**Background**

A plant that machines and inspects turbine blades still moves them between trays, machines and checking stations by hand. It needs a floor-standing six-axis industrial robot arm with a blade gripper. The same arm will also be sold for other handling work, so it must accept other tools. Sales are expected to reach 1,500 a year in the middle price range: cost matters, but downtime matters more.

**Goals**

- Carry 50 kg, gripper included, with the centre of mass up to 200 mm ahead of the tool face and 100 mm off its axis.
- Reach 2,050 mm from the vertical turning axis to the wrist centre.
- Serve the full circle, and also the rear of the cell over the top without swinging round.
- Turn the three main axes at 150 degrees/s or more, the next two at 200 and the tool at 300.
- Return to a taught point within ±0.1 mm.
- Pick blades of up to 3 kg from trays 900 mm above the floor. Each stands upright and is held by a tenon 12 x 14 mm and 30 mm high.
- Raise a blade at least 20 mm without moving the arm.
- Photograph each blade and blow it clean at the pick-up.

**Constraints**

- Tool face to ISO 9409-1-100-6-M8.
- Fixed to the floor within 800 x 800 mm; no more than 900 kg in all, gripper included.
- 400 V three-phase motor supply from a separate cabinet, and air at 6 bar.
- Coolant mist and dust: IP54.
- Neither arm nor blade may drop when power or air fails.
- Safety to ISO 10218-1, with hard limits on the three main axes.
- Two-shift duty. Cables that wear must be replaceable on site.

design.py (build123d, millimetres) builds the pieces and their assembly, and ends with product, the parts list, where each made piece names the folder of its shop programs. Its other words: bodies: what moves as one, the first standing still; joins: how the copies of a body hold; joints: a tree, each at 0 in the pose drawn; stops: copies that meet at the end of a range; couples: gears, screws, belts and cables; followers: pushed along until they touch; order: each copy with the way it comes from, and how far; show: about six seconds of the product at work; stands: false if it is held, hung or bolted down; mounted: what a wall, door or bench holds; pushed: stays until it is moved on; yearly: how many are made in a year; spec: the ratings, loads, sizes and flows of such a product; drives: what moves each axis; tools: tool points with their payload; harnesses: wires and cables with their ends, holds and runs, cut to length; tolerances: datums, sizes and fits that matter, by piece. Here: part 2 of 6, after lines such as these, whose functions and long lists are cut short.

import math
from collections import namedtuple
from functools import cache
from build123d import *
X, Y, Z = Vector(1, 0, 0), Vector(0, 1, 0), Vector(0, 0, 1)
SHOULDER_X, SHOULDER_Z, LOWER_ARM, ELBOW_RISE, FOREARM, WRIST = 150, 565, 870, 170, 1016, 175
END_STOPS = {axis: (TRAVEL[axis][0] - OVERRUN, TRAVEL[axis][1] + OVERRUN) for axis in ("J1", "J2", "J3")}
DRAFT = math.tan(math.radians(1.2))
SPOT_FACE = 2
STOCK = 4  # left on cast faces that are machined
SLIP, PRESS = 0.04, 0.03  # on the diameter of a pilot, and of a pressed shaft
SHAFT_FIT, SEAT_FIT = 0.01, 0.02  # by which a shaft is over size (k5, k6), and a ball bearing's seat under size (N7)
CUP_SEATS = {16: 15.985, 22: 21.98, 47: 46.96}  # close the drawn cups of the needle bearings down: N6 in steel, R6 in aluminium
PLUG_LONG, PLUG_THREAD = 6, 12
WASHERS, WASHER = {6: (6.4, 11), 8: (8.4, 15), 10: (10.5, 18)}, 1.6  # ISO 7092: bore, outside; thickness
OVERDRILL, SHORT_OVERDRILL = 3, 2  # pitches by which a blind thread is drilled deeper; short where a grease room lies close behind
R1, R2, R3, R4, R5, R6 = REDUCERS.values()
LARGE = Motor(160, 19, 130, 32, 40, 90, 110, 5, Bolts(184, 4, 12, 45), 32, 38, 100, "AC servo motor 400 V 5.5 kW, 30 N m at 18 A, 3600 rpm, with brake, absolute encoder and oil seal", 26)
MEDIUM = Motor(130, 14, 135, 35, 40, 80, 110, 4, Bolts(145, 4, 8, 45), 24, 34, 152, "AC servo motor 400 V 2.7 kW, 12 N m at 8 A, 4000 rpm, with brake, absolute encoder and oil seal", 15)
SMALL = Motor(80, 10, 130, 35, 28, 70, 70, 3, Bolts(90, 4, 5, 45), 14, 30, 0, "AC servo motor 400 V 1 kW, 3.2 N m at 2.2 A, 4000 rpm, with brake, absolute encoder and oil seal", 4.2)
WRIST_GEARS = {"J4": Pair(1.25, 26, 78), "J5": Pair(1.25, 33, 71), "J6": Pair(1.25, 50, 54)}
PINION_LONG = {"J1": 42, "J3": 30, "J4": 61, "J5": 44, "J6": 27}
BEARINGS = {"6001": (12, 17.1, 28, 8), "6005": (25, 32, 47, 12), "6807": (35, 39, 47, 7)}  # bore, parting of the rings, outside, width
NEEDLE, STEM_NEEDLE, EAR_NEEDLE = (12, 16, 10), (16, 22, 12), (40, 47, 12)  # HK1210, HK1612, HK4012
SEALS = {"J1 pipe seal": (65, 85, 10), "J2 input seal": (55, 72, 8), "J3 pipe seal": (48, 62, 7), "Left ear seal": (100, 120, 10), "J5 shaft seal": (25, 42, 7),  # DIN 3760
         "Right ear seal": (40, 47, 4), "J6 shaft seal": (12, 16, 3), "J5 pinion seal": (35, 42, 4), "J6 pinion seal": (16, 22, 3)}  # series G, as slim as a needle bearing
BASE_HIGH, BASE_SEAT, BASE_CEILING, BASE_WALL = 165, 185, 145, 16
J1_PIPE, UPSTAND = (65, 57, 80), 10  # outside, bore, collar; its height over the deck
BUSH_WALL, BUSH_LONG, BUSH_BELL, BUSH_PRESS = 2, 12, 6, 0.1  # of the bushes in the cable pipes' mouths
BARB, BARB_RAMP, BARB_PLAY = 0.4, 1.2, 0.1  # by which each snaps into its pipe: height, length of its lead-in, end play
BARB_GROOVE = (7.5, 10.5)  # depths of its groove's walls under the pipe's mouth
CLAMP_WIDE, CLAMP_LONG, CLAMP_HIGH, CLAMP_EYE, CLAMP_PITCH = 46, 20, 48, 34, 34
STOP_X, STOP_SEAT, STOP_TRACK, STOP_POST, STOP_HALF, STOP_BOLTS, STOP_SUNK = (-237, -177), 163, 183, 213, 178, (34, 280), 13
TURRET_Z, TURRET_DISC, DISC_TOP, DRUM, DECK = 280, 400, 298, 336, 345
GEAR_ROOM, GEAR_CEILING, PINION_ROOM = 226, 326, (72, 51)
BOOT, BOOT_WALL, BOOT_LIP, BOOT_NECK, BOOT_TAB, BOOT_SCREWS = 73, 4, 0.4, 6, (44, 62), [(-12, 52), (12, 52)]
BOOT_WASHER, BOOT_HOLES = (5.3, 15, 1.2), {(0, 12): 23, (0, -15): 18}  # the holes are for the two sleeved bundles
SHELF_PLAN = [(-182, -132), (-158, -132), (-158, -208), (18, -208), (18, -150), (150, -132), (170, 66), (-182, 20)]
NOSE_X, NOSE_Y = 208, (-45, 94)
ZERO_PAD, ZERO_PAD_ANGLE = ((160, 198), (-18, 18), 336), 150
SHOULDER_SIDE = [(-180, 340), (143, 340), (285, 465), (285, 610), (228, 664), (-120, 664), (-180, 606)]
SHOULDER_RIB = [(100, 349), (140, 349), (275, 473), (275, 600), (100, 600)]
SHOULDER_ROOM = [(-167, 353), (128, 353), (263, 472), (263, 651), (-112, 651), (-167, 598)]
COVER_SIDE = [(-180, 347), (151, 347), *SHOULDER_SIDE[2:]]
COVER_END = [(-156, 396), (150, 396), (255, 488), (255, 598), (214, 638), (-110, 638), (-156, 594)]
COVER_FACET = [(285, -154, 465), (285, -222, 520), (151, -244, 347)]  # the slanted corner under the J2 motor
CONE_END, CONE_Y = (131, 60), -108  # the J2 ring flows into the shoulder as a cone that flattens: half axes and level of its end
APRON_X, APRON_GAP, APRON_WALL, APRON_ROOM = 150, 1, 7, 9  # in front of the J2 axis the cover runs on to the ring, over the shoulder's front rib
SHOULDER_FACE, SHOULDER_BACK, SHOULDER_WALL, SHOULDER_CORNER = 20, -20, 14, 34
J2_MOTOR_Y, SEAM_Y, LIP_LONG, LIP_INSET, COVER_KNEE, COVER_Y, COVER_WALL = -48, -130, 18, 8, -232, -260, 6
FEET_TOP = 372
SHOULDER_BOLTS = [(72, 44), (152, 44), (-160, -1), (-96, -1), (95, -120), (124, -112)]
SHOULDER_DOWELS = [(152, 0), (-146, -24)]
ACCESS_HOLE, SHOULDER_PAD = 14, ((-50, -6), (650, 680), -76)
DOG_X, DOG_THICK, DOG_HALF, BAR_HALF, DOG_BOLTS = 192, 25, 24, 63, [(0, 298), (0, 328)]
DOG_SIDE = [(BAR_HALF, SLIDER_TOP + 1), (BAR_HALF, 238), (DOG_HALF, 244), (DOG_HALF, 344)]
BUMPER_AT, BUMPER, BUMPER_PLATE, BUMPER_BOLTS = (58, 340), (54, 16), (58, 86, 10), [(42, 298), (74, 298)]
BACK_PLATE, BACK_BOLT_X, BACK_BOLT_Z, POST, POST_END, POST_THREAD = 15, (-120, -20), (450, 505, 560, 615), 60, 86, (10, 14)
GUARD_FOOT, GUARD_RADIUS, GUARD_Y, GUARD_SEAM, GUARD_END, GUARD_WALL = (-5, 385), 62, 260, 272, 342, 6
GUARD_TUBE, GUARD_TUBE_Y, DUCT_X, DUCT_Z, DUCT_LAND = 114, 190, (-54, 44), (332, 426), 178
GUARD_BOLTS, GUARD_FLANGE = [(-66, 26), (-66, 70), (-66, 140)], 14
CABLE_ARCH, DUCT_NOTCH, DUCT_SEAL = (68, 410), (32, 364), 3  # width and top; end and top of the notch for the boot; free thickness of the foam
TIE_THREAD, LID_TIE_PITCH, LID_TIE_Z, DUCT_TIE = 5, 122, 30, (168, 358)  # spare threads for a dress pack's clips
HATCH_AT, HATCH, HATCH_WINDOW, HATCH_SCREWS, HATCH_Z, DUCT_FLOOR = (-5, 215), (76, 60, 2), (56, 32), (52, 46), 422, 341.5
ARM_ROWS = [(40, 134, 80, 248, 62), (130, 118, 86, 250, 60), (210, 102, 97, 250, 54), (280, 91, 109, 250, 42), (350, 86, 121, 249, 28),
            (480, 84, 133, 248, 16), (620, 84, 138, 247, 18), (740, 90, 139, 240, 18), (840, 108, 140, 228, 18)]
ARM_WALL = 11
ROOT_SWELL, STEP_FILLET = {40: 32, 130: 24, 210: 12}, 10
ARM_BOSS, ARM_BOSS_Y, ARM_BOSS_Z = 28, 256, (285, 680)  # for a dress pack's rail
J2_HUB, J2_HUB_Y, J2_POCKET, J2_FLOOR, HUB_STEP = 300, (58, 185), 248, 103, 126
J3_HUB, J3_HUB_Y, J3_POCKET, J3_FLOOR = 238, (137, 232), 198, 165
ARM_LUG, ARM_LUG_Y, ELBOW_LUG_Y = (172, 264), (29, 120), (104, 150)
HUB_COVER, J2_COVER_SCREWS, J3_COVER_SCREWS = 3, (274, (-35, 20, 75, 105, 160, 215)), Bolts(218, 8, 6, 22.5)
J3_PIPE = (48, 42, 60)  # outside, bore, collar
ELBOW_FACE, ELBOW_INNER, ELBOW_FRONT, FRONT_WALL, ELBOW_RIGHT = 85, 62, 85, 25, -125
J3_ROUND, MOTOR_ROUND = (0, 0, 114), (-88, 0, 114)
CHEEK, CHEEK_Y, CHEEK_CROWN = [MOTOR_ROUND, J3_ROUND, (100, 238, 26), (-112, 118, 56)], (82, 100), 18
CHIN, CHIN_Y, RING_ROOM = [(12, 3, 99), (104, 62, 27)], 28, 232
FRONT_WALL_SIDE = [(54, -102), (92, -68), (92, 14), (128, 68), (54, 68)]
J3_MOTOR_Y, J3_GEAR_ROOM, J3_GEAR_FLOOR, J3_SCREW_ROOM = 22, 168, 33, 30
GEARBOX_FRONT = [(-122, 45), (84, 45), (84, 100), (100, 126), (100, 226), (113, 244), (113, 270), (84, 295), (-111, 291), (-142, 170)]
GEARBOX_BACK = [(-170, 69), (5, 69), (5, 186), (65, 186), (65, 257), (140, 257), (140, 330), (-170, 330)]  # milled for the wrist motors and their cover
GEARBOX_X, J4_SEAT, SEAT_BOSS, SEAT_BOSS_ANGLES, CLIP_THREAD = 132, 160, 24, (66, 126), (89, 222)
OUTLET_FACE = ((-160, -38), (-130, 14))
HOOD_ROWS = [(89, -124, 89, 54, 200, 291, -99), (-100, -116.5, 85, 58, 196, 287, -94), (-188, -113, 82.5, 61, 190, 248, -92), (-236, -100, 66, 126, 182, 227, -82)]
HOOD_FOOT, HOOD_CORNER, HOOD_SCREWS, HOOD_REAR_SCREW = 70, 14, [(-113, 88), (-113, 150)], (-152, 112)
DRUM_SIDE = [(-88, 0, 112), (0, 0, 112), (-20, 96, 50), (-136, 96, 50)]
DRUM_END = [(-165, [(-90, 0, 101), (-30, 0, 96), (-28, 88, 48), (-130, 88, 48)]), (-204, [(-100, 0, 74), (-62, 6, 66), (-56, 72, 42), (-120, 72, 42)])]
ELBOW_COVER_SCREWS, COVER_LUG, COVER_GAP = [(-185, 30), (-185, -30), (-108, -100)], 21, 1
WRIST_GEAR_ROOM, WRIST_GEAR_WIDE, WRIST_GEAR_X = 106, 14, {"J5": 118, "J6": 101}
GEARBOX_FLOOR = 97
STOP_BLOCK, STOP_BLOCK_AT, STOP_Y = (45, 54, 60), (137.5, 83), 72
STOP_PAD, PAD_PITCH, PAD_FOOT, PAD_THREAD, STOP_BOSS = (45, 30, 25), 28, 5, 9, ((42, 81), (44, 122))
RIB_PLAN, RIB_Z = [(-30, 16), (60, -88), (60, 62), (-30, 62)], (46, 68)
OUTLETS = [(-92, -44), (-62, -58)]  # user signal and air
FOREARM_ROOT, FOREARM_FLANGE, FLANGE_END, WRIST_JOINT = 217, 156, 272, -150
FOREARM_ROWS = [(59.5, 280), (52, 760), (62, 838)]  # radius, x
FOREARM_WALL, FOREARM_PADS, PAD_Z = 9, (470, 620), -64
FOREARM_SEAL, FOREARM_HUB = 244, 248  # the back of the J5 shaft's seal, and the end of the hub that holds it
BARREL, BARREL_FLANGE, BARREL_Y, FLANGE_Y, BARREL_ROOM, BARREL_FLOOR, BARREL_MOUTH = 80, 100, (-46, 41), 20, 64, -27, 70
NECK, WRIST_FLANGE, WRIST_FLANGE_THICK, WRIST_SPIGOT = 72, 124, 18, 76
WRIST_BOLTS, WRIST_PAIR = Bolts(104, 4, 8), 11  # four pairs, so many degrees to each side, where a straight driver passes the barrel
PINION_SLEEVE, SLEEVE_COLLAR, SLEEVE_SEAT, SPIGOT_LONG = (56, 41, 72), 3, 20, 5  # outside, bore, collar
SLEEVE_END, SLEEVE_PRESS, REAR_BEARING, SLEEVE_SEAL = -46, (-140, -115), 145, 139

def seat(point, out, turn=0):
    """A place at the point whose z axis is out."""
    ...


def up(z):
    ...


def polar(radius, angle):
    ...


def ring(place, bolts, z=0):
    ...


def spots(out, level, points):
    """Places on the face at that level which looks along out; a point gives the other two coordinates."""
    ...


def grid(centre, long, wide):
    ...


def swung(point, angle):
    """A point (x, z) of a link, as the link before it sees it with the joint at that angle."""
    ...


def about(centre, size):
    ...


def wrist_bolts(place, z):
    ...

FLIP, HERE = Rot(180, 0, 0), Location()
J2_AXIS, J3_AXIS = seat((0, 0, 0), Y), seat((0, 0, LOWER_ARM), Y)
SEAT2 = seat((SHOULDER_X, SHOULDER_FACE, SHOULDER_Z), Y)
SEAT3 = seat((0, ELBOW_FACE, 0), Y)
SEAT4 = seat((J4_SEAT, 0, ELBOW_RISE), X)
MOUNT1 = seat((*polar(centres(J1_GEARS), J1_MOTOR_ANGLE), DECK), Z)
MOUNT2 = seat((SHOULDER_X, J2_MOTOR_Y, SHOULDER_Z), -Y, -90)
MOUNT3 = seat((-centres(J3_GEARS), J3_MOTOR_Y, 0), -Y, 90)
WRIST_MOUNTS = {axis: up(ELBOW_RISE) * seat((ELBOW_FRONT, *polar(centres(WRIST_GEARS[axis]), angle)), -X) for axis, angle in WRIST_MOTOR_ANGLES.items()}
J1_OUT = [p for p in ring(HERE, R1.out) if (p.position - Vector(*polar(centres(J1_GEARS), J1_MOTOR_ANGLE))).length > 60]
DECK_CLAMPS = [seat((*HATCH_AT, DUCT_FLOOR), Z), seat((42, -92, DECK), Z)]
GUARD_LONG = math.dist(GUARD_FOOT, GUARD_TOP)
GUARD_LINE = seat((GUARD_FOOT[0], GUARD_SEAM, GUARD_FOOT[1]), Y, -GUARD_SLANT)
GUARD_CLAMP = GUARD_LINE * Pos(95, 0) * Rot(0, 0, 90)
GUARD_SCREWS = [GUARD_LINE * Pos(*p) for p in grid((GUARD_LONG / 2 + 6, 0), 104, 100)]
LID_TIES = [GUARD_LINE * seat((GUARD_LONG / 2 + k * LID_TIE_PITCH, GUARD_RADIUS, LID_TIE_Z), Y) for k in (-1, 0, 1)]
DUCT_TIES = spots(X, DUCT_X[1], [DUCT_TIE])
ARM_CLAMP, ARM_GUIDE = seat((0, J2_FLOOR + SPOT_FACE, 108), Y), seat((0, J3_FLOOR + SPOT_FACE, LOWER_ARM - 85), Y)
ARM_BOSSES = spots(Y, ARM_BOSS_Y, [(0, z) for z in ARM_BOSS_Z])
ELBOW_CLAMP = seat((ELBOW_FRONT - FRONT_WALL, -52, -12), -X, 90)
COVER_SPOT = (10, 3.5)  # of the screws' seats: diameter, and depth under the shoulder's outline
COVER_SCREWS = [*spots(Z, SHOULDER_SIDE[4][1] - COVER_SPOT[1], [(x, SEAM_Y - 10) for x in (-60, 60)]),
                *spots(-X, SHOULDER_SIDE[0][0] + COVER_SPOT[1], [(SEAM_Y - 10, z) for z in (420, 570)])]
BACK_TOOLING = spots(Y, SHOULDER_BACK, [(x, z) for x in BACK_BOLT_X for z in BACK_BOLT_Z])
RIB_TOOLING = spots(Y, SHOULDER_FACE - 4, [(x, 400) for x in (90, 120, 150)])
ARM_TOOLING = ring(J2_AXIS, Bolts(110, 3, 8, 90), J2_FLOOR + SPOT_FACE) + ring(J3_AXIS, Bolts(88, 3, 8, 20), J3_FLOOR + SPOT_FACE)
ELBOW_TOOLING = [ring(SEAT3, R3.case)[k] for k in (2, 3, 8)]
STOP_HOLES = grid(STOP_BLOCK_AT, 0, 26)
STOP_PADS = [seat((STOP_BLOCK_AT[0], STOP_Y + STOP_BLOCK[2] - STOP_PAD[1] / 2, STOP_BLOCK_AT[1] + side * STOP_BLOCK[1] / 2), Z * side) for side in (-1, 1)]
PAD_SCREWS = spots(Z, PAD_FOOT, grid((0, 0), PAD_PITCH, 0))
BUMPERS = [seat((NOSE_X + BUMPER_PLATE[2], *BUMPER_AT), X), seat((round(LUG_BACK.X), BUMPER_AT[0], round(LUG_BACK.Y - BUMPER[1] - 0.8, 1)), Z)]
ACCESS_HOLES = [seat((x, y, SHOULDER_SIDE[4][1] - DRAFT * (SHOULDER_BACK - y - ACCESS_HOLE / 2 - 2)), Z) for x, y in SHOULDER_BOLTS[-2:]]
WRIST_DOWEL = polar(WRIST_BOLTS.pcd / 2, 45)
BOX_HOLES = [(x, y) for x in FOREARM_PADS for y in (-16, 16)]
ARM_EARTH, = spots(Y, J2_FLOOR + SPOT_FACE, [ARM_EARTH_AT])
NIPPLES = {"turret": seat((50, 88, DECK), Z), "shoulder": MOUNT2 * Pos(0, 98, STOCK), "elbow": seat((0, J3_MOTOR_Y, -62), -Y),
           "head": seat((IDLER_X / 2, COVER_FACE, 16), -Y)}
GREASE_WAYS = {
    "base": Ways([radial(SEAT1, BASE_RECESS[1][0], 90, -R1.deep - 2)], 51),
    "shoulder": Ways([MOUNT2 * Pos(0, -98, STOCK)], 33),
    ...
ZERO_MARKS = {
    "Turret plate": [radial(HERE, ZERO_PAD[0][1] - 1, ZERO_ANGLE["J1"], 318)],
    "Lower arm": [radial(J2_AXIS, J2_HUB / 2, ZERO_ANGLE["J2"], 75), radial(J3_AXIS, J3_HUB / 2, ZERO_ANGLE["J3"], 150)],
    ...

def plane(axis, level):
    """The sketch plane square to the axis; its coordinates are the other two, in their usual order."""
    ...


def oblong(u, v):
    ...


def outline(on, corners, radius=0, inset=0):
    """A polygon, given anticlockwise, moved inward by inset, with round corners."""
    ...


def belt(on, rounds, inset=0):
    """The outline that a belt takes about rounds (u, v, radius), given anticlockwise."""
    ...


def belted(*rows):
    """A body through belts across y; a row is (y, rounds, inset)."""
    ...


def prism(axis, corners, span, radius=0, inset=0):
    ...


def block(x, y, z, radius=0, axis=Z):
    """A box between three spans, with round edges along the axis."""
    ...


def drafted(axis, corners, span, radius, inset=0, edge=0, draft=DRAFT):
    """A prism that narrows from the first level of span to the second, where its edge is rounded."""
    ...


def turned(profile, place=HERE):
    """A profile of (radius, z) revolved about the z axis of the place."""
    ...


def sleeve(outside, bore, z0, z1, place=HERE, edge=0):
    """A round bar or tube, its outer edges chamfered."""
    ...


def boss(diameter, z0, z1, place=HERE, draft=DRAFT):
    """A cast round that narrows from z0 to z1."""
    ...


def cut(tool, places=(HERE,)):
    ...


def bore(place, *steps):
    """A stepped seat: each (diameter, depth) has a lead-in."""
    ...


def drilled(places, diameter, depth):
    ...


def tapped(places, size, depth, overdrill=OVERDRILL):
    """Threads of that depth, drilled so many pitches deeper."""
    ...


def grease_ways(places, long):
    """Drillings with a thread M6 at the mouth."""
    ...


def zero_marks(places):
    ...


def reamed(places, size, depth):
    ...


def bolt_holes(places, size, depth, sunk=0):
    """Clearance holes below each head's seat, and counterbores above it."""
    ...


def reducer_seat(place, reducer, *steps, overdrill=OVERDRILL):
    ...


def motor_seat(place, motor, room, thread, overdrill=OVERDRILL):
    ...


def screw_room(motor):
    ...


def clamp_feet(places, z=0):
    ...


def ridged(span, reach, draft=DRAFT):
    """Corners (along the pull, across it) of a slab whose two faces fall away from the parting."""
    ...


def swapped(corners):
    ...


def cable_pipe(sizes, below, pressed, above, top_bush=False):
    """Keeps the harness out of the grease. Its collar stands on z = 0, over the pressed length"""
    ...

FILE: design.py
J1_PIPE_Z, J3_PIPE_Y = BASE_SEAT - R1.deep - 6, (J3_MOTOR_Y - 2, J3_FLOOR + 5)


def make_j1_cable_pipe():
    return cable_pipe(J1_PIPE, J1_PIPE_Z - BASE_CEILING, J1_PIPE_Z - BASE_CEILING, DECK + UPSTAND - J1_PIPE_Z)


def make_j3_cable_pipe():
    return cable_pipe(J3_PIPE, J3_FLOOR - J3_PIPE_Y[0], J3_FLOOR - ELBOW_FACE - R3.top, J3_PIPE_Y[1] - J3_FLOOR, top_bush=True)


@cache
def make_pipe_bush(pipe):
    """A bell mouth for the harness to turn over; z = 0 is the pipe's end"""
    r, inner = (pipe[1] + BUSH_PRESS) / 2, pipe[1] / 2 - BUSH_WALL
    rim = inner + BUSH_BELL + BUSH_WALL
    ledge, tip = -BARB_GROOVE[0] - BARB_PLAY, -BARB_GROOVE[1]
    barb = [(r, tip), (r + BARB, tip + BARB_RAMP), (r + BARB, ledge), (r, ledge)]
    with BuildPart() as part:
        with BuildSketch(Plane.XZ) as section:
            Polygon((inner + 1, -BUSH_LONG), (r - 0.5, -BUSH_LONG), (r, 0.5 - BUSH_LONG), *barb, (r, 0),
                    (rim, 0), (rim, BUSH_BELL), (inner, BUSH_BELL), (inner, 1 - BUSH_LONG), align=None)
            fillet(section.vertices().group_by(Axis.Y)[-1].sort_by(Axis.X)[0], BUSH_BELL)
        revolve(axis=Axis.Z)
    return part.part


# ======== Turret: a plate for J1 and a shoulder for J2, bolted together so that the motor's seat can be milled
@cache
def turret_plate_skin():
    span = (TURRET_Z - STOCK, DECK + STOCK)
    r = TURRET_DISC / 2
    with BuildPart() as part:
        add(turned([(0, span[0]), (r, span[0]), (r - 0.5, DISC_TOP - 4), (r - 4, DISC_TOP), (DRUM / 2 + 8, DISC_TOP + 2), (DRUM / 2 + 1, DISC_TOP + 9),
                    (DRUM / 2, span[1]), (0, span[1])]))
        add(drafted(Z, SHELF_PLAN, span, 10))
        add(drafted(Z, oblong((120, NOSE_X + STOCK + 2), NOSE_Y), span, 8))
        add(drafted(Z, oblong(*ZERO_PAD[:2]), (DISC_TOP - 8, ZERO_PAD[2]), 6, edge=3), rotation=(0, 0, ZERO_PAD_ANGLE))
    return part.part


def turret_skirt(level):
    """What the plate's skirt goes round, from its rim to that level."""
    return boss(TURRET_DISC - 24, TURRET_Z - STOCK, level) + drafted(Z, SHELF_PLAN, (TURRET_Z - STOCK, level), 16, 11)


def turret_plate_room():
    low = TURRET_Z - STOCK
    with BuildPart() as part:
        add(turret_skirt(TURRET_Z + 14))
        cut(sleeve(R1.carrier + 20, 0, low, DECK))
        cut(sleeve(PINION_ROOM[0] + 20, 0, low - DECK, 0, MOUNT1))  # the floor under the J1 pinion
        cut(block((DOG_X - 34, NOSE_X), NOSE_Y, (low, DECK)))
        add(boss(R1.carrier - 2 * STOCK, low, BASE_SEAT + R1.top - 3))
        add(boss(GEAR_ROOM - 2 * STOCK, low, GEAR_CEILING))
    return part.part


def make_turret_plate():
    with BuildPart() as part:
        add(turret_plate_skin())
        cut(turret_plate_room())
        split(bisect_by=plane(Z, TURRET_Z), keep=Keep.TOP)
        split(bisect_by=plane(Z, DECK), keep=Keep.BOTTOM)
        split(bisect_by=plane(X, NOSE_X), keep=Keep.BOTTOM)
        # The gear room is bored with the carrier's pilot, which leaves the O-ring a whole face
        bore(seat((0, 0, TURRET_Z), -Z), (R1.carrier, BASE_SEAT + R1.top - TURRET_Z), (GEAR_ROOM, GEAR_CEILING - 1 - TURRET_Z))
        bore(up(DECK), SEALS["J1 pipe seal"][1:], (J1_PIPE[0] + 5, DECK - GEAR_CEILING))
        bolt_holes([up(DECK - 14) * p for p in J1_OUT], R1.out.size, 50, 14)
        motor_seat(MOUNT1, LARGE, PINION_ROOM, 22)
        tapped(spots(Z, DECK, SHOULDER_BOLTS), 12, 22)
        reamed(spots(Z, DECK, SHOULDER_DOWELS), 8, 10)
        tapped(spots(Z, DECK, GUARD_BOLTS), 8, 20)
        tapped(clamp_feet(DECK_CLAMPS), 6, 12)
        tapped([NIPPLES["turret"]], 6, 20)
        tapped(spots(Z, DECK, BOOT_SCREWS), 5, 9)
        cut(block((DOG_X, NOSE_X), about(0, 2 * DOG_HALF + 0.2), (TURRET_Z, DECK)))
        tapped(spots(X, DOG_X, DOG_BOLTS), 12, 23)
        tapped(spots(X, NOSE_X, BUMPER_BOLTS), 8, 18)
        zero_marks(ZERO_MARKS["Turret plate"])
    return part.part


def boot_room():
    """The hollow of the boot, whose lip is smaller than the pipe."""
    r, lip = J1_PIPE[0] / 2 - BOOT_LIP, UPSTAND - 3
    return turned([(0, 0), (r + 1.2, 0), (r + 1.1, lip - 2), (r, lip), (r - 0.1, UPSTAND + 1), (0, UPSTAND + 1)])


def make_j1_boot():
    """Closes the base from above. It turns with the turret: its lip wipes the pipe's upstand, and its necks hug the two sleeves. z = 0 is the deck"""
    roof = UPSTAND + 1 + BOOT_WALL
    with BuildPart() as part:
        add(boss(BOOT, 0, roof))
        add(drafted(Z, oblong(about(0, BOOT_TAB[0]), (0, BOOT_TAB[1])), (0, BOOT_WALL), 8))
        for point, hole in BOOT_HOLES.items():
            add(boss(hole + BOOT_WALL, roof, roof + BOOT_NECK, Pos(*point)))
            cut(boss(hole, roof + BOOT_NECK, 0, Pos(*point), -DRAFT))
        cut(boot_room())
        bolt_holes(spots(Z, BOOT_WALL, BOOT_SCREWS), 5, BOOT_WALL)
    return part.part


def make_stop_dog():
    """Hangs in a slot at the front of the turret, whose cheeks take the blow. The ends of its bar meet the slider on the base.
    J1's peak torque, 22 kN, bends it to 125 MPa. Past 62 kN it takes a set: it is renewed with the buffer after a crash at full speed."""
    with BuildPart() as part:
        extrude(outline(plane(X, DOG_X), DOG_SIDE + [(-y, z) for y, z in reversed(DOG_SIDE)], 2), DOG_THICK)
        bolt_holes(spots(X, DOG_X + DOG_THICK, DOG_BOLTS), 12, DOG_THICK)
    return part.part


def make_bumper_plate():
    wide, high, thick = BUMPER_PLATE
    with BuildPart() as part:
        with BuildSketch(plane(X, NOSE_X)), Locations((BUMPER_AT[0], BUMPER_AT[1] - 12)):
            RectangleRounded(wide, high, 8)
        extrude(amount=thick)
        bolt_holes(spots(X, NOSE_X + thick, BUMPER_BOLTS), 8, thick)
        drilled(spots(X, NOSE_X + thick, [BUMPER_AT]), 10, thick)
    return part.part


def make_back_plate():
    """Closes the shoulder's tooling holes, and carries the post of J2's rear bumper."""
    with BuildPart() as part:
        add(prism(Y, oblong(BACK_BOLT_X, BACK_BOLT_Z[::3]), (SHOULDER_BACK, SHOULDER_BACK + BACK_PLATE), 1, -12))
        bolt_holes([p * up(BACK_PLATE) for p in BACK_TOOLING], 8, BACK_PLATE)
    return part.part


def bumper_post_blank():
    x, _, top = BUMPERS[1].position
    return block(about(x, POST), (SHOULDER_BACK + BACK_PLATE, POST_END), (top - POST, top))


def make_bumper_post():
    with BuildPart() as part:
        add(bumper_post_blank())
        tapped(BUMPERS[1:], *POST_THREAD)
    return part.part


SHOULDER_FEET = [((55, 168), 62), ((-178, -82), 16)]  # span in x, end in y
SHOULDER_GAP = (-158, 72)  # the floor is open round the J1 motor
J2_SEAL_DEEP = R2.deep + 0.5 + SEALS["J2 input seal"][2]  # the seal's back lies on this floor, and its lip faces the reducer


LIP_SIDE = [COVER_SIDE[0], (APRON_X - 6, COVER_SIDE[0][1]), (APRON_X - 6, SHOULDER_SIDE[4][1]), *SHOULDER_SIDE[5:]]


def shoulder_cone(inset=0):
    with BuildPart() as part:
        for y, (long, high) in ((SHOULDER_BACK, (J2_HUB / 2, J2_HUB / 2 - 0.5)), (CONE_Y, CONE_END)):
            with BuildSketch(plane(Y, y)), Locations((SHOULDER_X, SHOULDER_Z)):
                Ellipse(long - inset, high - inset, rotation=180)
        loft(ruled=True)
    return part.part


@cache
def shoulder_casting():
    rim, r, low = SEAM_Y - LIP_LONG - STOCK, J2_HUB / 2, SHOULDER_SIDE[0][1]
    back = SHOULDER_BACK - SHOULDER_FACE
    with BuildPart() as part:
        add(drafted(Y, SHOULDER_SIDE, (SHOULDER_BACK, rim), SHOULDER_CORNER))
        add(shoulder_cone())
        split(bisect_by=Plane((APRON_X - APRON_GAP, SHOULDER_BACK, 0), z_dir=X - Y * DRAFT), keep=Keep.BOTTOM)
        add(drafted(Y, SHOULDER_RIB, (SHOULDER_BACK, rim), 4))
        add(shoulder_cone(APRON_ROOM))
        add(turned([(0, STOCK), (r, STOCK), (r + 1, back), (0, back)], SEAT2))
        for span, end in SHOULDER_FEET:
            add(drafted(Y, oblong(span, (low, FEET_TOP + STOCK)), (SHOULDER_BACK, end), 4))
        add(drafted(Y, [(58, 360), (160, 360), (240, 450), (58, 470)], (SHOULDER_BACK, SHOULDER_FACE - 4), 6))
        add(drafted(Y, oblong(*SHOULDER_PAD[:2]), (SHOULDER_BACK, SHOULDER_PAD[2]), 8, edge=4))
        cut(boss(R2.spigot - 2 * STOCK, STOCK, STOCK - R2.deep, SEAT2, 2 * DRAFT))
        room = drafted(Y, SHOULDER_ROOM, (rim, SHOULDER_BACK - SHOULDER_WALL), 21, edge=6)
        cut(room - boss(2 * r - 40, -20, STOCK, MOUNT2))
        cut(drafted(Y, oblong(SHOULDER_GAP, (low - 20, low + 40)), (rim, SHOULDER_BACK - SHOULDER_WALL), 6, -3))
        add(drafted(Y, [(SHOULDER_GAP[1] + 4, low + 2), (128, low + 2), (168, FEET_TOP + STOCK + 2), (SHOULDER_GAP[1] + 4, FEET_TOP + STOCK + 2)],
                    (SHOULDER_BACK - 4, rim), 5))
        cut(drafted(Y, oblong(about(0, CABLE_ARCH[0]), (low - 30, CABLE_ARCH[1])), (SHOULDER_BACK - 20, SHOULDER_BACK), 16))  # cable arch
    return part.part


def make_shoulder():
    with BuildPart() as part:
        add(shoulder_casting())
        split(bisect_by=plane(Z, DECK), keep=Keep.TOP)
        cut(sleeve(J2_HUB + 10, 0, 0, 10, SEAT2))
        reducer_seat(SEAT2, R2, (SEALS["J2 input seal"][1], J2_SEAL_DEEP))
        half = LARGE.frame / 2 + 1.5
        cut(block((-half, half), (-half, half), (0, 10), 14), [MOUNT2])
        motor_seat(MOUNT2, LARGE, (R2.sleeve + 7, 24), 19, SHORT_OVERDRILL)
        plugs, long = GREASE_WAYS["shoulder"]
        grease_ways([NIPPLES["shoulder"], *plugs], long)
        # The lip that the cover slides over
        lip = (SEAM_Y - LIP_LONG, SEAM_Y)
        cut(block((-300, 400), (lip[0] - 10, SEAM_Y), (300, 800)) - prism(Y, LIP_SIDE, lip, SHOULDER_CORNER, LIP_INSET))
        drilled(COVER_SCREWS, 5, 12)
        for (x0, x1), end in SHOULDER_FEET:
            cut(block((x0 - 2, x1 + 2), (end - 34, end), (FEET_TOP, FEET_TOP + 10)))
        cut(block((SHOULDER_GAP[1] - 20, 148), (lip[0], -98), (FEET_TOP, FEET_TOP + 30), 11, Y))
        bolt_holes(spots(Z, FEET_TOP, SHOULDER_BOLTS), 12, FEET_TOP - DECK)
        reamed(spots(-Z, DECK, SHOULDER_DOWELS), 8, 11)
        drilled(BACK_TOOLING, 8, 14)
        drilled(RIB_TOOLING, 6.8, 50)
        drilled(RIB_TOOLING, 8, PLUG_THREAD)
        drilled(ACCESS_HOLES, ACCESS_HOLE, 20)  # for a straight driver on the two inner bolts
    return part.part


@cache
def turret_cover_skin(wall=0):
    """The turret cover's outside, or with a wall, its inside. The walls thin toward the closed end, which freezes first."""
    a, b, c = map(Vector, COVER_FACET)
    with BuildPart() as part:
        rows = [(SHOULDER_BACK, wall), *[(SEAM_Y - LIP_LONG - 2, wall)] * bool(wall), (COVER_KNEE + wall / 5, wall * 0.87)]
        sections = [outline(plane(Y, y), COVER_SIDE, SHOULDER_CORNER, inset + DRAFT * (SHOULDER_BACK - y)) for y, inset in rows]
        loft([*sections, outline(plane(Y, COVER_Y + wall * 0.78), COVER_END, SHOULDER_CORNER, wall / 3)], ruled=True)
        fillet(part.faces().sort_by(Axis.Y)[0].edges(), 18 - wall)
        split(bisect_by=Plane(a, z_dir=(b - a).cross(c - a)).offset(-wall * 0.85), keep=Keep.BOTTOM)
        add(shoulder_cone(wall * 1.1))
    return part.part


@cache
def turret_cover_room():
    """Open below, where the cover stands over the turret plate, and behind its apron."""
    rim, low = SEAM_Y + STOCK, SHOULDER_SIDE[0][1] - 10
    with BuildPart() as part:
        add(turret_cover_skin(APRON_WALL))
        add(drafted(Y, oblong((-210, APRON_X + 3), (low - 10, 740)), (SHOULDER_BACK, rim), 6))
        add(drafted(Y, oblong((-200, 140), (low, DECK + 18)), (SHOULDER_BACK, -156), 4))
        add(drafted(Y, oblong((-168, 28), (low, DECK + 24)), (SHOULDER_BACK, -212), 6))
    return part.part


def make_turret_cover():
    with BuildPart() as part:
        add(turret_cover_skin())
        cut(turret_cover_room())
        split(bisect_by=plane(Y, SHOULDER_BACK - APRON_GAP), keep=Keep.TOP)
        cut(block((-210, APRON_X), (SEAM_Y, SHOULDER_BACK), (300, 740)))
        cut(prism(Y, LIP_SIDE, (SEAM_Y - LIP_LONG - 1, SEAM_Y), SHOULDER_CORNER, LIP_INSET - 0.2))
        bolt_holes(COVER_SCREWS, 5, 10)
        cut(sleeve(COVER_SPOT[0], 0, 0, COVER_SPOT[1]), COVER_SCREWS)
    return part.part


def guard_body(span, inset=0, edge=0):
    """The slanted arm of the cable guard, from its foot to the J2 axis."""
    corners = [(GUARD_LINE * Pos(*p)).position for p in oblong((-GUARD_RADIUS, GUARD_LONG + GUARD_RADIUS), (-GUARD_RADIUS, GUARD_RADIUS))]
    return drafted(Y, [(p.X, p.Z) for p in reversed(corners)], span, GUARD_RADIUS - 6, inset, edge)


GUARD_AXIS = seat((SHOULDER_X, 0, SHOULDER_Z), Y)
DUCT_SPAN = (GUARD_SEAM + STOCK, SHOULDER_BACK + 2)
DUCT_BORE = oblong((DUCT_X[0] + 12, DUCT_X[1] - 12), (DECK - 2, DUCT_Z[1] - 12))


@cache
def guard_skin():
    with BuildPart() as part:
        add(guard_body((GUARD_SEAM + STOCK, GUARD_Y), edge=4))
        add(boss(GUARD_TUBE, GUARD_Y + 2, GUARD_TUBE_Y, GUARD_AXIS))
        add(drafted(Y, oblong(DUCT_X, DUCT_Z), DUCT_SPAN, 14))
        add(drafted(Y, oblong((DUCT_X[0] - 28, DUCT_X[0] + 12), (DUCT_Z[0] + 3, DECK + GUARD_FLANGE + 8)), (DUCT_SPAN[0], DUCT_SPAN[1] + 28), 8))
        cut(boss(GUARD_TUBE - 15, GUARD_TUBE_Y, GUARD_SEAM + STOCK, GUARD_AXIS))
    return part.part


def guard_room():
    return prism(Y, DUCT_BORE, DUCT_SPAN[::-1], 8)


def hatch_window():
    return block(*map(about, HATCH_AT, HATCH_WINDOW), (DUCT_FLOOR, HATCH_Z), 11)


def duct_notch():
    return block((DUCT_X[1] - 18, DUCT_X[1]), (DUCT_SPAN[1], DUCT_NOTCH[0]), (DUCT_Z[0], DUCT_NOTCH[1]))


def make_cable_guard():
    with BuildPart() as part:
        add(guard_skin())
        cut(guard_room())
        split(bisect_by=plane(Y, GUARD_SEAM), keep=Keep.TOP)
        cut(block((-100, 60), (-30, DUCT_LAND), (300, DECK)))
        cut(duct_notch())
        drilled(DUCT_TIES, TIE_THREAD, 14)
        bolt_holes(spots(Z, DECK + GUARD_FLANGE, GUARD_BOLTS), 8, GUARD_FLANGE, 10)
        drilled(GUARD_SCREWS + clamp_feet([GUARD_CLAMP]), 6, GUARD_SEAM - GUARD_Y)
        # A hatch in the duct's roof, through which the clamp is closed on the harness
        cut(block((DUCT_X[0] - 5, DUCT_X[1] + 5), about(HATCH_AT[1], HATCH[1] + 4), (HATCH_Z, DUCT_Z[1])))
        cut(hatch_window())
        drilled(spots(Z, HATCH_Z, grid(HATCH_AT, *HATCH_SCREWS)), 4, 10)
        drilled(clamp_feet(DECK_CLAMPS[:1]), 6, 12)
    return part.part


def make_duct_seal():
    """Closed-cell foam on the duct's end, which the shoulder squeezes by a third"""
    span = (DUCT_SPAN[1] - DUCT_SEAL, DUCT_SPAN[1])
    with BuildPart() as part:
        add(prism(Y, oblong(DUCT_X, DUCT_Z), span, 14, 6))
        cut(prism(Y, DUCT_BORE, span, 8))
        split(bisect_by=plane(Z, DUCT_NOTCH[1]), keep=Keep.TOP)
    return part.part


def make_duct_hatch():
    with BuildPart() as part:
        with BuildSketch():
            RectangleRounded(*HATCH[:2], 6)
        extrude(amount=HATCH[2])
        bolt_holes(spots(Z, HATCH[2], grid((0, 0), *HATCH_SCREWS)), 4, HATCH[2])
    return part.part


def guard_lid_skin():
    return guard_body((GUARD_SEAM - STOCK, GUARD_END), edge=20)


def guard_lid_room():
    with BuildPart() as part:
        add(guard_body((GUARD_SEAM - STOCK, GUARD_END - GUARD_WALL), GUARD_WALL, 14))
        cut(drafted(Z, oblong((-10, 10), (-10, 10)), (GUARD_END - GUARD_SEAM, -STOCK - 1), 5), GUARD_SCREWS)
    return part.part


GUARD_GRIP = 20


def make_guard_lid():
    with BuildPart() as part:
        add(guard_lid_skin())
        cut(guard_lid_room())
        split(bisect_by=plane(Y, GUARD_SEAM), keep=Keep.BOTTOM)
        bolt_holes([p * up(GUARD_GRIP) for p in GUARD_SCREWS], 6, GUARD_GRIP, GUARD_END - GUARD_SEAM)
        drilled(LID_TIES, TIE_THREAD, GUARD_WALL + 2)
    return part.part


# ======== Lower arm
def arm_shaft(wall):
    """The shaft between the hubs, or with a wall, the room in it. Its flanks fall away from the parting at x = 0."""
    sections = []
    for z, half, inner, outer, bevel in ARM_ROWS:
        half -= ROOT_SWELL.get(z, 0) if wall else 0
        crown = 2 * DRAFT * half
        side = [(half, inner + crown), (half, outer - bevel), (half - bevel, outer - crown)]
        corners = [(0, inner), *side, (0, outer), *[(-x, y) for x, y in reversed(side)]]
        sections.append(outline(plane(Z, z), corners, 0 if wall else 12, wall))
    with BuildPart() as part:
        loft(sections, ruled=bool(wall))
    return part.part


def arm_hub(place, diameter, span):
    reach = diameter / 2 + 1
    ends = (span[0] - STOCK - 2, span[1] + STOCK + 2)
    return sleeve(diameter, 0, ends[0] - 1, ends[1] + 1, place) & prism(Z, ridged(ends, reach), (place.position.Z - reach, place.position.Z + reach))


def shoulder_lug():
    """Its front meets the bumper on the turret's nose, and its back the one on the post."""
    face = (BUMPERS[0] * up(BUMPER[1])).position - Vector(SHOULDER_X, 0, SHOULDER_Z)
    heel, toe = (swung((face.X, face.Z + z), -END_STOPS["J2"][1]) for z in (75, -BUMPER[0] / 2))
    side = [(-1, heel[1]), heel, toe, (toe[0] - 24, ARM_LUG[1] + 2), (-1, ARM_LUG[1] + 2)]
    return drafted(X, oblong((ARM_LUG_Y[0] - STOCK - 1, ARM_LUG_Y[1]), ARM_LUG), (0, toe[0] - 5), 8) & prism(Y, side, (0, 200))

def elbow_lug():
    """Its two ends meet the pads of the elbow's stop block"""
    (rear, front), (near, far) = END_STOPS["J3"], about(STOP_BLOCK_AT[0], STOP_BLOCK[0] + 6)
    low, high = about(STOP_BLOCK_AT[1], STOP_BLOCK[1] + 2 * STOP_PAD[2])
    corners = [(0, -80), (0, high / math.cos(math.radians(rear))), swung((far, high), rear), (0, -235), swung((far, low), front), swung((near, low), front)]
    return prism(Y, [(x, LOWER_ARM + z) for x, z in corners], (90, 160)) & prism(Z, ridged(ELBOW_LUG_Y, 90), (LOWER_ARM - 240, LOWER_ARM))


@cache
def arm_skin():
    reach = J2_HUB / 2
    with BuildPart() as part:
        add(arm_shaft(0))
        for side in (-1, 1):
            cut(drafted(X, oblong((J2_HUB_Y[1] + SPOT_FACE, 300), (-50, HUB_STEP)), (side * reach, 0), STEP_FILLET))
        add(arm_hub(J2_AXIS, J2_HUB, J2_HUB_Y))
        add(arm_hub(J3_AXIS, J3_HUB, J3_HUB_Y))
        add(shoulder_lug())
        add(elbow_lug())
        with Locations(*ARM_BOSSES):
            add(turned([(0, -16), (ARM_BOSS / 2 + 4, -16), (ARM_BOSS / 2, SPOT_FACE), (0, SPOT_FACE + 2)]))
    return part.part


@cache
def arm_room(prints=0):
    with BuildPart() as part:
        add(arm_shaft(ARM_WALL) & block((-200, 200), (J2_FLOOR + SPOT_FACE, 300), (85, LOWER_ARM - 66)))
        cut(block(about(0, CLAMP_WIDE + 8), (0, J3_FLOOR + SPOT_FACE), (LOWER_ARM - J3_POCKET / 2 - 1, LOWER_ARM)))  # the pad of the harness's guide
        add(sleeve(J2_POCKET, 0, J2_FLOOR + SPOT_FACE, 255 + prints, J2_AXIS))
        add(sleeve(J3_POCKET, 0, J3_FLOOR + SPOT_FACE, 255 + prints, J3_AXIS))
    return part.part


J2_COVER_SEATS = [J2_AXIS * Pos(*polar(J2_COVER_SCREWS[0] / 2, angle), J2_HUB_Y[1]) for angle in J2_COVER_SCREWS[1]]


def make_lower_arm():
    with BuildPart() as part:
        add(arm_skin())
        cut(arm_room())
        split(bisect_by=plane(Y, ARM_LUG_Y[0]), keep=Keep.BOTTOM)
        cut(block((-200, 200), (J2_HUB_Y[1], 300), (-200, HUB_STEP + 1), STEP_FILLET, X))
        cut(sleeve(J3_HUB + 4, 0, J3_HUB_Y[1], 300, J3_AXIS))
        cut(sleeve(2 * ARM_BOSS, 0, 0, 10), ARM_BOSSES)
        tapped(ARM_BOSSES, 6, 10)
        for axis, hub, inner, floor, reducer, face in ((J2_AXIS, J2_HUB, J2_HUB_Y[0], J2_FLOOR, R2, SHOULDER_FACE), (J3_AXIS, J3_HUB, J3_HUB_Y[0], J3_FLOOR, R3, ELBOW_FACE)):
            cut(sleeve(hub + 4, 0, inner - 40, inner, axis))
            bore(axis * up(inner) * FLIP, (reducer.carrier, face + reducer.top - inner))
            bolt_holes(ring(axis, reducer.out, floor), reducer.out.size, 30, SPOT_FACE)
        cut(sleeve(J3_PIPE[2] + 2, 0, J3_FLOOR, J3_FLOOR + SPOT_FACE, J3_AXIS))
        drilled([J3_AXIS * up(J3_FLOOR)], J3_PIPE[0], 30)
        drilled(ARM_TOOLING, 8, 30)
        zero_marks(ZERO_MARKS["Lower arm"])
        tapped(J2_COVER_SEATS + ring(J3_AXIS, J3_COVER_SCREWS, J3_HUB_Y[1]) + clamp_feet([ARM_CLAMP, ARM_GUIDE]) + [ARM_EARTH], 6, 12)
    return part.part


J2_COVER_MIDDLE = Pos(0, J2_HUB_Y[1] + HUB_COVER / 2, 0)


@cache
def make_j2_hub_cover():
    """One of two like halves, which come off to the sides while the harness stays."""
    with BuildPart() as part:
        with BuildSketch(plane(Y, 0)):
            Circle(J2_HUB / 2 - 2)
            with Locations((0.3, HUB_STEP - STEP_FILLET)):
                Rectangle(J2_HUB, J2_HUB, align=(Align.MIN, Align.MAX), mode=Mode.INTERSECT)
            Circle(GUARD_TUBE / 2 - 3, mode=Mode.SUBTRACT)
            for start in (-25, 240):  # windows over the bolt ring
                with BuildLine(mode=Mode.PRIVATE):
                    arc = CenterArc((0, 0), R2.out.pcd / 2 + 5, start, 60)
                SlotArc(arc, 38, mode=Mode.SUBTRACT)
        extrude(amount=HUB_COVER / 2, both=True)
        bolt_holes([J2_COVER_MIDDLE.inverse() * p * up(HUB_COVER) for p in J2_COVER_SEATS], 6, HUB_COVER)
    return part.part


def make_j3_hub_cover():
    with BuildPart() as part:
        with BuildSketch():
            Circle(J3_HUB / 2 - 1)
        extrude(amount=HUB_COVER)
        bolt_holes(ring(HERE, J3_COVER_SCREWS, HUB_COVER), 6, HUB_COVER)
    return part.part


# ======== Elbow: one casting carries the J3 reducer on its cheek, and the wrist's gearbox across its front
ELBOW_PARTING = ELBOW_FACE + STOCK


def gearbox_print():
    """The block of the core that shapes the gearbox's front. Its back is the gearbox's own."""
    side = oblong((ELBOW_FRONT - 7, J4_SEAT + 50), (0, 330))
    return drafted(Y, side, (ELBOW_PARTING, -175), 0) + drafted(Y, side, (ELBOW_PARTING, 140), 0)


@cache
def gearbox_skin():
    face = GEARBOX_X - J4_SEAT
    with BuildPart() as part:
        add(drafted(X, GEARBOX_FRONT, (ELBOW_FRONT - 10, GEARBOX_X), 14, edge=9) & gearbox_print())
        add(turned([(0, face - 10), (R4.od / 2 + 8, face - 10), (R4.od / 2 + 7.5, face), (R4.od / 2 + 3, face + 6), (R4.od / 2 + 1, STOCK), (0, STOCK)], SEAT4))
        with Locations(*[SEAT4 * Pos(*polar(R4.od / 2 + 5, angle)) for angle in SEAT_BOSS_ANGLES]):
            add(boss(SEAT_BOSS, face - 2, -6, draft=3 * DRAFT))
        add(drafted(X, oblong(*STOP_BOSS), (GEARBOX_X - 10, J4_SEAT + STOCK), 4))  # under the stop block
        cut(boss(WRIST_GEAR_ROOM - STOCK, STOCK, GEARBOX_FLOOR + STOCK - J4_SEAT, SEAT4))
    return part.part


def from_parting(rounds, y, inset=0):
    return belted((ELBOW_PARTING, rounds, inset), (y, rounds, inset + DRAFT * abs(ELBOW_PARTING - y)))


@cache
def elbow_skin():
    inner, outer = CHEEK_Y
    with BuildPart() as part:
        add(belted((inner, CHEEK, DRAFT * (ELBOW_PARTING - inner)), (ELBOW_PARTING, CHEEK, 0), (outer - 4, CHEEK, CHEEK_CROWN / 3), (outer, CHEEK, CHEEK_CROWN)))
        cut(drafted(Y, [(-70, -140), (150, -140), (150, 112), (80, 112), (-70, -40)], (outer, ELBOW_PARTING), 0, draft=0.5))
        add(from_parting([MOTOR_ROUND, J3_ROUND], ELBOW_INNER, 0.5))
        add(from_parting(CHIN, CHIN_Y))
        add(boss(J3_GEAR_ROOM + 26, ELBOW_INNER, J3_MOTOR_Y - STOCK, J2_AXIS))
        add(boss(MEDIUM.pilot + 14, J3_MOTOR_Y - ELBOW_INNER, STOCK, MOUNT3))
        with Locations(*ring(MOUNT3, MEDIUM.bolts)):
            add(boss(30, J3_MOTOR_Y - ELBOW_INNER, STOCK))
        add(drafted(Y, FRONT_WALL_SIDE, (ELBOW_INNER + 2, ELBOW_RIGHT), 8))
        # A rib braces the front wall against the side forces of J1
        add(drafted(Y, oblong((-40, 70), RIB_Z), (ELBOW_INNER - 2, ELBOW_RIGHT), 0) & prism(Z, RIB_PLAN, (0, 100)))
        add(gearbox_skin())
        cut(boss(RING_ROOM + 4, ELBOW_PARTING, outer + 2, J2_AXIS, -0.3))
    return part.part


def elbow_room():
    """For the J3 centre gear and its pinion."""
    return boss(J3_GEAR_ROOM, ELBOW_PARTING, J3_GEAR_FLOOR, J2_AXIS) + sleeve(64, 0, -40, J3_MOTOR_Y - J3_GEAR_FLOOR, MOUNT3)


HOOD_GRIP, HOOD_LUG = 16, 11
HOOD_HEADS = [*spots(X, ELBOW_FRONT + HOOD_GRIP, HOOD_SCREWS), *spots(Y, CHEEK_Y[0] + 10, [HOOD_REAR_SCREW])]
DRUM_HEADS = spots(Y, ELBOW_INNER + HOOD_GRIP, ELBOW_COVER_SCREWS)


def make_elbow_housing():
    floor, back = J4_SEAT - GEARBOX_FLOOR, ELBOW_FRONT - FRONT_WALL
    with BuildPart() as part:
        add(elbow_skin())
        cut(elbow_room())
        # Outer side: the seat of the J3 reducer, and the slot of the stop block
        cut(sleeve(RING_ROOM, 0, 0, 20, SEAT3))
        cut(block((0, J4_SEAT), (ELBOW_FACE, CHEEK_Y[1]), (-130, STOP_BLOCK_AT[1] - 10)))
        reducer_seat(SEAT3, R3, overdrill=SHORT_OVERDRILL)
        drilled(ELBOW_TOOLING, 6.8, ELBOW_FACE - ELBOW_INNER)
        cut(block((STOP_BLOCK_AT[0] - STOP_BLOCK[0] / 2 - 11, J4_SEAT + 20), (STOP_Y, CHEEK_Y[1]), about(STOP_BLOCK_AT[1], STOP_BLOCK[1] + 0.2), 11, Y))
        tapped(spots(Y, STOP_Y, STOP_HOLES), 12, 26)
        bolt_holes(DRUM_HEADS + HOOD_HEADS, 6, HOOD_GRIP, 35)
        # Inner side: the motor's face and the clamp's pad
        tip, low, high = RIB_PLAN[0][0] - 4, RIB_Z[0] - 2, RIB_Z[1] + 2
        face = [(-200, -130), (back - 24, -130), (back - 24, low), (tip, low), (tip, high), (back - 24, high), (back - 24, 130), (-200, 130)]
        cut(prism(Y, face, (0, J3_MOTOR_Y), 11))
        cut(block((back - 30, back), (ELBOW_RIGHT, -38), (-80, low - 6), 11, Y))
        bore(seat((0, J3_MOTOR_Y, 0), -Y), SEALS["J3 pipe seal"][1:], (J3_PIPE[0] + 4, 12))
        motor_seat(MOUNT3, MEDIUM, (58, 12), 14)
        drilled([MOUNT3], J3_SCREW_ROOM, screw_room(MEDIUM))
        plugs, long = GREASE_WAYS["elbow"]
        grease_ways([NIPPLES["elbow"], *plugs], long)
        # Front: the seat of the J4 reducer with the wrist's gear room, and the outlets
        split(bisect_by=plane(X, J4_SEAT), keep=Keep.BOTTOM)
        reducer_seat(SEAT4, R4, (WRIST_GEAR_ROOM, floor), (BEARINGS["6001"][2] - SEAT_FIT, floor + BEARINGS["6001"][3]), (22, floor + BEARINGS["6001"][3] + 2))
        grease_ways(*GREASE_WAYS["gearbox"])
        tapped(spots(X, GEARBOX_X, [CLIP_THREAD]), 6, 12)  # for a dress pack's clip
        cut(block((ELBOW_FRONT, GEARBOX_X), *OUTLET_FACE, 11, X))
        drilled(clamp_feet([ELBOW_CLAMP]), 6, FRONT_WALL)
        drilled(spots(X, ELBOW_FRONT, OUTLETS[:1]), 16, FRONT_WALL)
        drilled(spots(X, ELBOW_FRONT, OUTLETS[1:]), 12, FRONT_WALL)
        # Back: the seats of the wrist motors
        cut(prism(X, GEARBOX_BACK, (ELBOW_FRONT - 12, ELBOW_FRONT), 11))
        for axis, mount in WRIST_MOUNTS.items():
            pair = WRIST_GEARS[axis]
            motor_seat(mount, SMALL, (round(pair.module * (pair.pinion + 2)) + 3, max(SMALL.step + 2.5 + PINION_LONG[axis], screw_room(SMALL))), 13)
    return part.part


@cache
def hood_skin(wall=0):
    """The outside of the wrist motors' cover, or with a wall, its inside."""
    sections = []
    for x, right, left, low, crease, top, ridge in HOOD_ROWS:
        corners = [(right, low), (left, low), (left, top), (ridge, top), (right, crease)]
        closed = x == HOOD_ROWS[-1][0]
        sections.append(outline(plane(X, x + wall * closed), corners, HOOD_CORNER, wall * (0.6 if closed else 1)))
    with BuildPart() as part:
        loft(sections, ruled=True)
        fillet(part.faces().sort_by(Axis.X)[0].edges(), 8 - wall)
    return part.part


@cache
def hood_room():
    """Open in front and below, and on the left where the cheek closes it."""
    rim, knee = HOOD_ROWS[0][0], HOOD_ROWS[2][0]
    x, z = HOOD_REAR_SCREW
    with BuildPart() as part:
        extrude(belt(plane(Y, ELBOW_INNER - COVER_GAP), CHEEK, -COVER_GAP), 40, dir=Y)
        add(block((knee - 20, rim), (-140, CHEEK_Y[1]), (40, HOOD_FOOT)))
        add(drafted(X, oblong((-136, 98), (48, 300)), (rim, knee - 16), 0), mode=Mode.INTERSECT)
        add(hood_skin(COVER_WALL))
        cut(boss(COVER_LUG, 0, -34), spots(X, rim, HOOD_SCREWS))
        cut(block((x - 30, x + 9), (CHEEK_Y[0] - HOOD_LUG, CHEEK_Y[0]), about(z, 16), 3, Y))
    return part.part


def make_wrist_motor_cover():
    with BuildPart() as part:
        add(hood_skin())
        cut(hood_room())
        split(bisect_by=plane(X, ELBOW_FRONT), keep=Keep.BOTTOM)
        tapped(spots(X, ELBOW_FRONT, HOOD_SCREWS), 6, 16)
        drilled(spots(Y, CHEEK_Y[0], [HOOD_REAR_SCREW]), 6, HOOD_LUG)
    return part.part


ELBOW_RIM = ELBOW_INNER + STOCK


@cache
def elbow_cover_skin(wall=0):
    """The outside of the J3 motor's cover, or with a wall, its inside."""
    knee, (waist, waist_side), (end, end_side) = ELBOW_RIGHT - 8, *DRUM_END
    with BuildPart() as part:
        add(belted((ELBOW_RIM, DRUM_SIDE, wall), (knee + wall / 3, DRUM_SIDE, wall + DRAFT * (ELBOW_RIM - knee)), (waist, waist_side, wall), (end + 0.8 * wall, end_side, wall / 3)))
        fillet(part.faces().sort_by(Axis.Y)[0].edges(), 20 - wall)
    return part.part


@cache
def elbow_cover_room():
    """Open toward the front wall, and under the wrist motors' cover."""
    (front, wide, *_), _, (rear, narrow, *_) = HOOD_ROWS[:3]
    flank = Plane((front, wide - COVER_GAP, 0), z_dir=(narrow - wide, front - rear, 0))
    with BuildPart() as part:
        add(drafted(Y, oblong((-220, 130), (HOOD_FOOT - COVER_GAP - 4, 170)), (ELBOW_RIM, ELBOW_RIGHT - 4), 5))
        split(bisect_by=flank, keep=Keep.TOP)
        add(drafted(Y, oblong((FRONT_WALL_SIDE[0][0] - COVER_GAP, 136), (-130, 160)), (ELBOW_RIM, ELBOW_RIGHT - COVER_GAP), 5))
        add(elbow_cover_skin(COVER_WALL))
        cut(boss(COVER_LUG, 0, -30), spots(Y, ELBOW_RIM, ELBOW_COVER_SCREWS))
    return part.part


def make_elbow_cover():
    with BuildPart() as part:
        add(elbow_cover_skin())
        cut(elbow_cover_room())
        split(bisect_by=plane(Y, ELBOW_INNER), keep=Keep.TOP)
        tapped(spots(Y, ELBOW_INNER, ELBOW_COVER_SCREWS), 6, 16)
    return part.part


def make_stop_block():
    """For J3. It stands in a slot of the elbow housing, and has a pad on each end."""
    long, high, thick = STOP_BLOCK
    with BuildPart() as part:
        with BuildSketch(plane(Y, STOP_Y)), Locations(STOP_BLOCK_AT):
            Rectangle(long, high)
        extrude(amount=thick, dir=Y)
        bolt_holes(spots(Y, STOP_Y + thick - STOP_SUNK, STOP_HOLES), 12, thick, STOP_SUNK)
        tapped([pad * place * up(-PAD_FOOT) for pad in STOP_PADS for place in PAD_SCREWS], 5, PAD_THREAD)
    return part.part


@cache
def make_stop_pad():
    """Polyurethane, 95 Shore A. It takes 250 J in half its height, which leaves its sunk screws clear"""
    long, wide, high = STOP_PAD
    with BuildPart() as part:
        with BuildSketch():
            Rectangle(long, wide)
        extrude(amount=high)
        bolt_holes(PAD_SCREWS, 5, PAD_FOOT, high)
    return part.part


@cache
def make_pad(long, wide, thick):
    with BuildPart() as part:
        with BuildSketch():
            RectangleRounded(long, wide, 2)
        extrude(amount=thick)
    return part.part


# ======== Forearm and wrist
ALONG = seat((0, 0, 0), X)
FOREARM_END = FOREARM + WRIST_JOINT
FOREARM_SEAT = J4_SEAT + R4.top
FOREARM_NECK = R4.out.pcd - WASHERS[R4.out.size][1] - 0.4


@cache
def forearm_skin():
    r = FOREARM_FLANGE / 2
    with BuildPart() as part:
        with BuildSketch():
            with BuildLine():
                root, waist, mouth = [Vector(x, radius) for radius, x in FOREARM_ROWS]
                TangentArc(waist, mouth, tangent=waist - root)
                Polyline(mouth, (FOREARM_END + 2, WRIST_FLANGE / 2), (FOREARM_END + 9, 0), (FOREARM_ROOT - 7, 0), (FOREARM_ROOT - 1.6, r),
                         (FLANGE_END + 2, r), (FLANGE_END + 4.5, root.Y + 0.5), root, waist)
            make_face()
        revolve(axis=Axis.X)
        for x in FOREARM_PADS:
            add(drafted(Z, oblong((x - 16, x + 16), (-30, 30)), (-20, PAD_Z - 3), 8, draft=3 * DRAFT))
        add(drafted(Z, oblong((590, 640), (-26, 26)), (20, 60), 12, edge=4, draft=3 * DRAFT))  # spare pad on top
    return part.part


def forearm_room(prints=1):
    hub, mouth = BEARINGS["6005"][2] / 2 - 6, WRIST_SPIGOT / 2 - 6
    wall = [(radius - FOREARM_WALL, x) for radius, x in FOREARM_ROWS[:2]]
    start, end = FOREARM_ROOT - 9 - prints, FOREARM_END + 9 + prints
    return turned([(0, start), (hub, start), (hub, FOREARM_HUB), (wall[0][0] - 6, FOREARM_HUB + 3), *wall, (mouth, FOREARM_END - 30), (mouth, end), (0, end)], ALONG)


def make_forearm():
    _, _, outside, wide = BEARINGS["6005"]
    recess = FOREARM_SEAT - FOREARM_ROOT
    with BuildPart() as part:
        add(forearm_skin())
        cut(forearm_room())
        split(bisect_by=plane(X, FOREARM_ROOT), keep=Keep.TOP)
        split(bisect_by=plane(X, FOREARM_END), keep=Keep.BOTTOM)
        cut(sleeve(FOREARM_FLANGE + 10, FOREARM_NECK, FLANGE_END, FLANGE_END + 5, ALONG))
        bore(ALONG * up(FOREARM_ROOT) * FLIP, (R4.carrier, recess), (outside + SLIP / 2, recess + wide), (SEALS["J5 shaft seal"][1], FOREARM_SEAL - FOREARM_ROOT))
        bolt_holes(ring(ALONG, R4.out, FLANGE_END), R4.out.size, FLANGE_END - FOREARM_ROOT)
        bore(ALONG * up(FOREARM_END), (WRIST_SPIGOT, SPIGOT_LONG + SLEEVE_COLLAR + 0.3))
        tapped(wrist_bolts(ALONG, FOREARM_END), WRIST_BOLTS.size, 19)
        reamed(spots(X, FOREARM_END, [WRIST_DOWEL]), 8, 10)
        zero_marks(ZERO_MARKS["Forearm"])
        cut(block((FOREARM_PADS[0] - 30, FOREARM_PADS[1] + 30), (-40, 40), (PAD_Z - 10, PAD_Z)))
        tapped(spots(-Z, PAD_Z, BOX_HOLES), 6, 12)
    return part.part


WRIST_SEAT, WRIST_REAR = WRIST_JOINT + WRIST_FLANGE_THICK, WRIST_JOINT - SPIGOT_LONG
EAR_SEAT_DEEP = EAR_NEEDLE[2] + SEALS["Right ear seal"][2] + 1
LEFT_SEAL_DEEP = R5.deep + 0.5 + SEALS["Left ear seal"][2]


@cache
def wrist_skin():
    r, neck = WRIST_FLANGE / 2, NECK / 2
    ends = (BARREL_Y[0] - STOCK, BARREL_Y[1] + STOCK)
    with BuildPart() as part:
        barrel = turned([(0, ends[0] - 1), (BARREL / 2, ends[0] - 1), (BARREL / 2, FLANGE_Y - 5), (BARREL_FLANGE / 2, FLANGE_Y), (BARREL_FLANGE / 2, ends[1] + 1),
                         (0, ends[1] + 1)], J2_AXIS)
        add(barrel & prism(X, swapped(ridged(ends, BARREL)), (-BARREL, BARREL)))
        add(turned([(0, WRIST_JOINT - 10), (WRIST_SPIGOT / 2 + 3, WRIST_JOINT - 7), (WRIST_SPIGOT / 2 + 3, WRIST_JOINT - 5), (r, WRIST_JOINT - 2), (r, WRIST_SEAT + 2),
                    (neck + 5, WRIST_SEAT + 4.5), (neck, WRIST_SEAT + 10), (neck, 0), (0, 0)], ALONG))
    return part.part


def wrist_room(prints=1):
    r, end = BARREL_ROOM / 2, BARREL_Y[1] + STOCK + prints
    with BuildPart() as part:
        add(turned([(0, BARREL_FLOOR), (r - 4, BARREL_FLOOR), (r, BARREL_FLOOR + 4), (r, end), (0, end)], J2_AXIS))
        add(sleeve(PINION_SLEEVE[0] - 6, 0, WRIST_JOINT - 10 - prints, SLEEVE_END, ALONG))
        add(sleeve(PINION_SLEEVE[0] + 3, 0, SLEEVE_END, -16, ALONG))
    return part.part


def make_wrist_housing():
    with BuildPart() as part:
        add(wrist_skin())
        cut(wrist_room())
        cut(sleeve(BARREL + 10, 0, -70, BARREL_Y[0], J2_AXIS))
        cut(sleeve(BARREL_FLANGE + 10, 0, BARREL_Y[1], 70, J2_AXIS))
        split(bisect_by=plane(X, WRIST_REAR), keep=Keep.TOP)
        cut(sleeve(WRIST_FLANGE + 10, WRIST_SPIGOT - SLIP, WRIST_REAR, WRIST_JOINT, ALONG))
        cut(sleeve(WRIST_FLANGE + 10, WRIST_BOLTS.pcd - 16, WRIST_SEAT, WRIST_SEAT + 5, ALONG))
        bolt_holes(wrist_bolts(ALONG, WRIST_SEAT), WRIST_BOLTS.size, WRIST_FLANGE_THICK)
        reamed(spots(-X, WRIST_JOINT, [WRIST_DOWEL]), 8, 11)
        steps = zip((2, 1, 0), (SLEEVE_PRESS[0], SLEEVE_END - SLEEVE_SEAT, SLEEVE_END))
        bore(ALONG * up(WRIST_REAR) * FLIP, *[(PINION_SLEEVE[0] + more, end - WRIST_REAR) for more, end in steps])
        mouth = J2_AXIS * up(BARREL_Y[1])
        bore(mouth, (BARREL_MOUTH, 6))
        tapped(ring(mouth, R5.out), R5.out.size, 14.5)
        grease_ways(*GREASE_WAYS["wrist"])
        bore(J2_AXIS * up(BARREL_Y[0]) * FLIP, (CUP_SEATS[EAR_NEEDLE[1]], EAR_SEAT_DEEP), (EAR_NEEDLE[0] + 2, BARREL_FLOOR - BARREL_Y[0]))
        zero_marks(ZERO_MARKS["Wrist housing"])
    return part.part
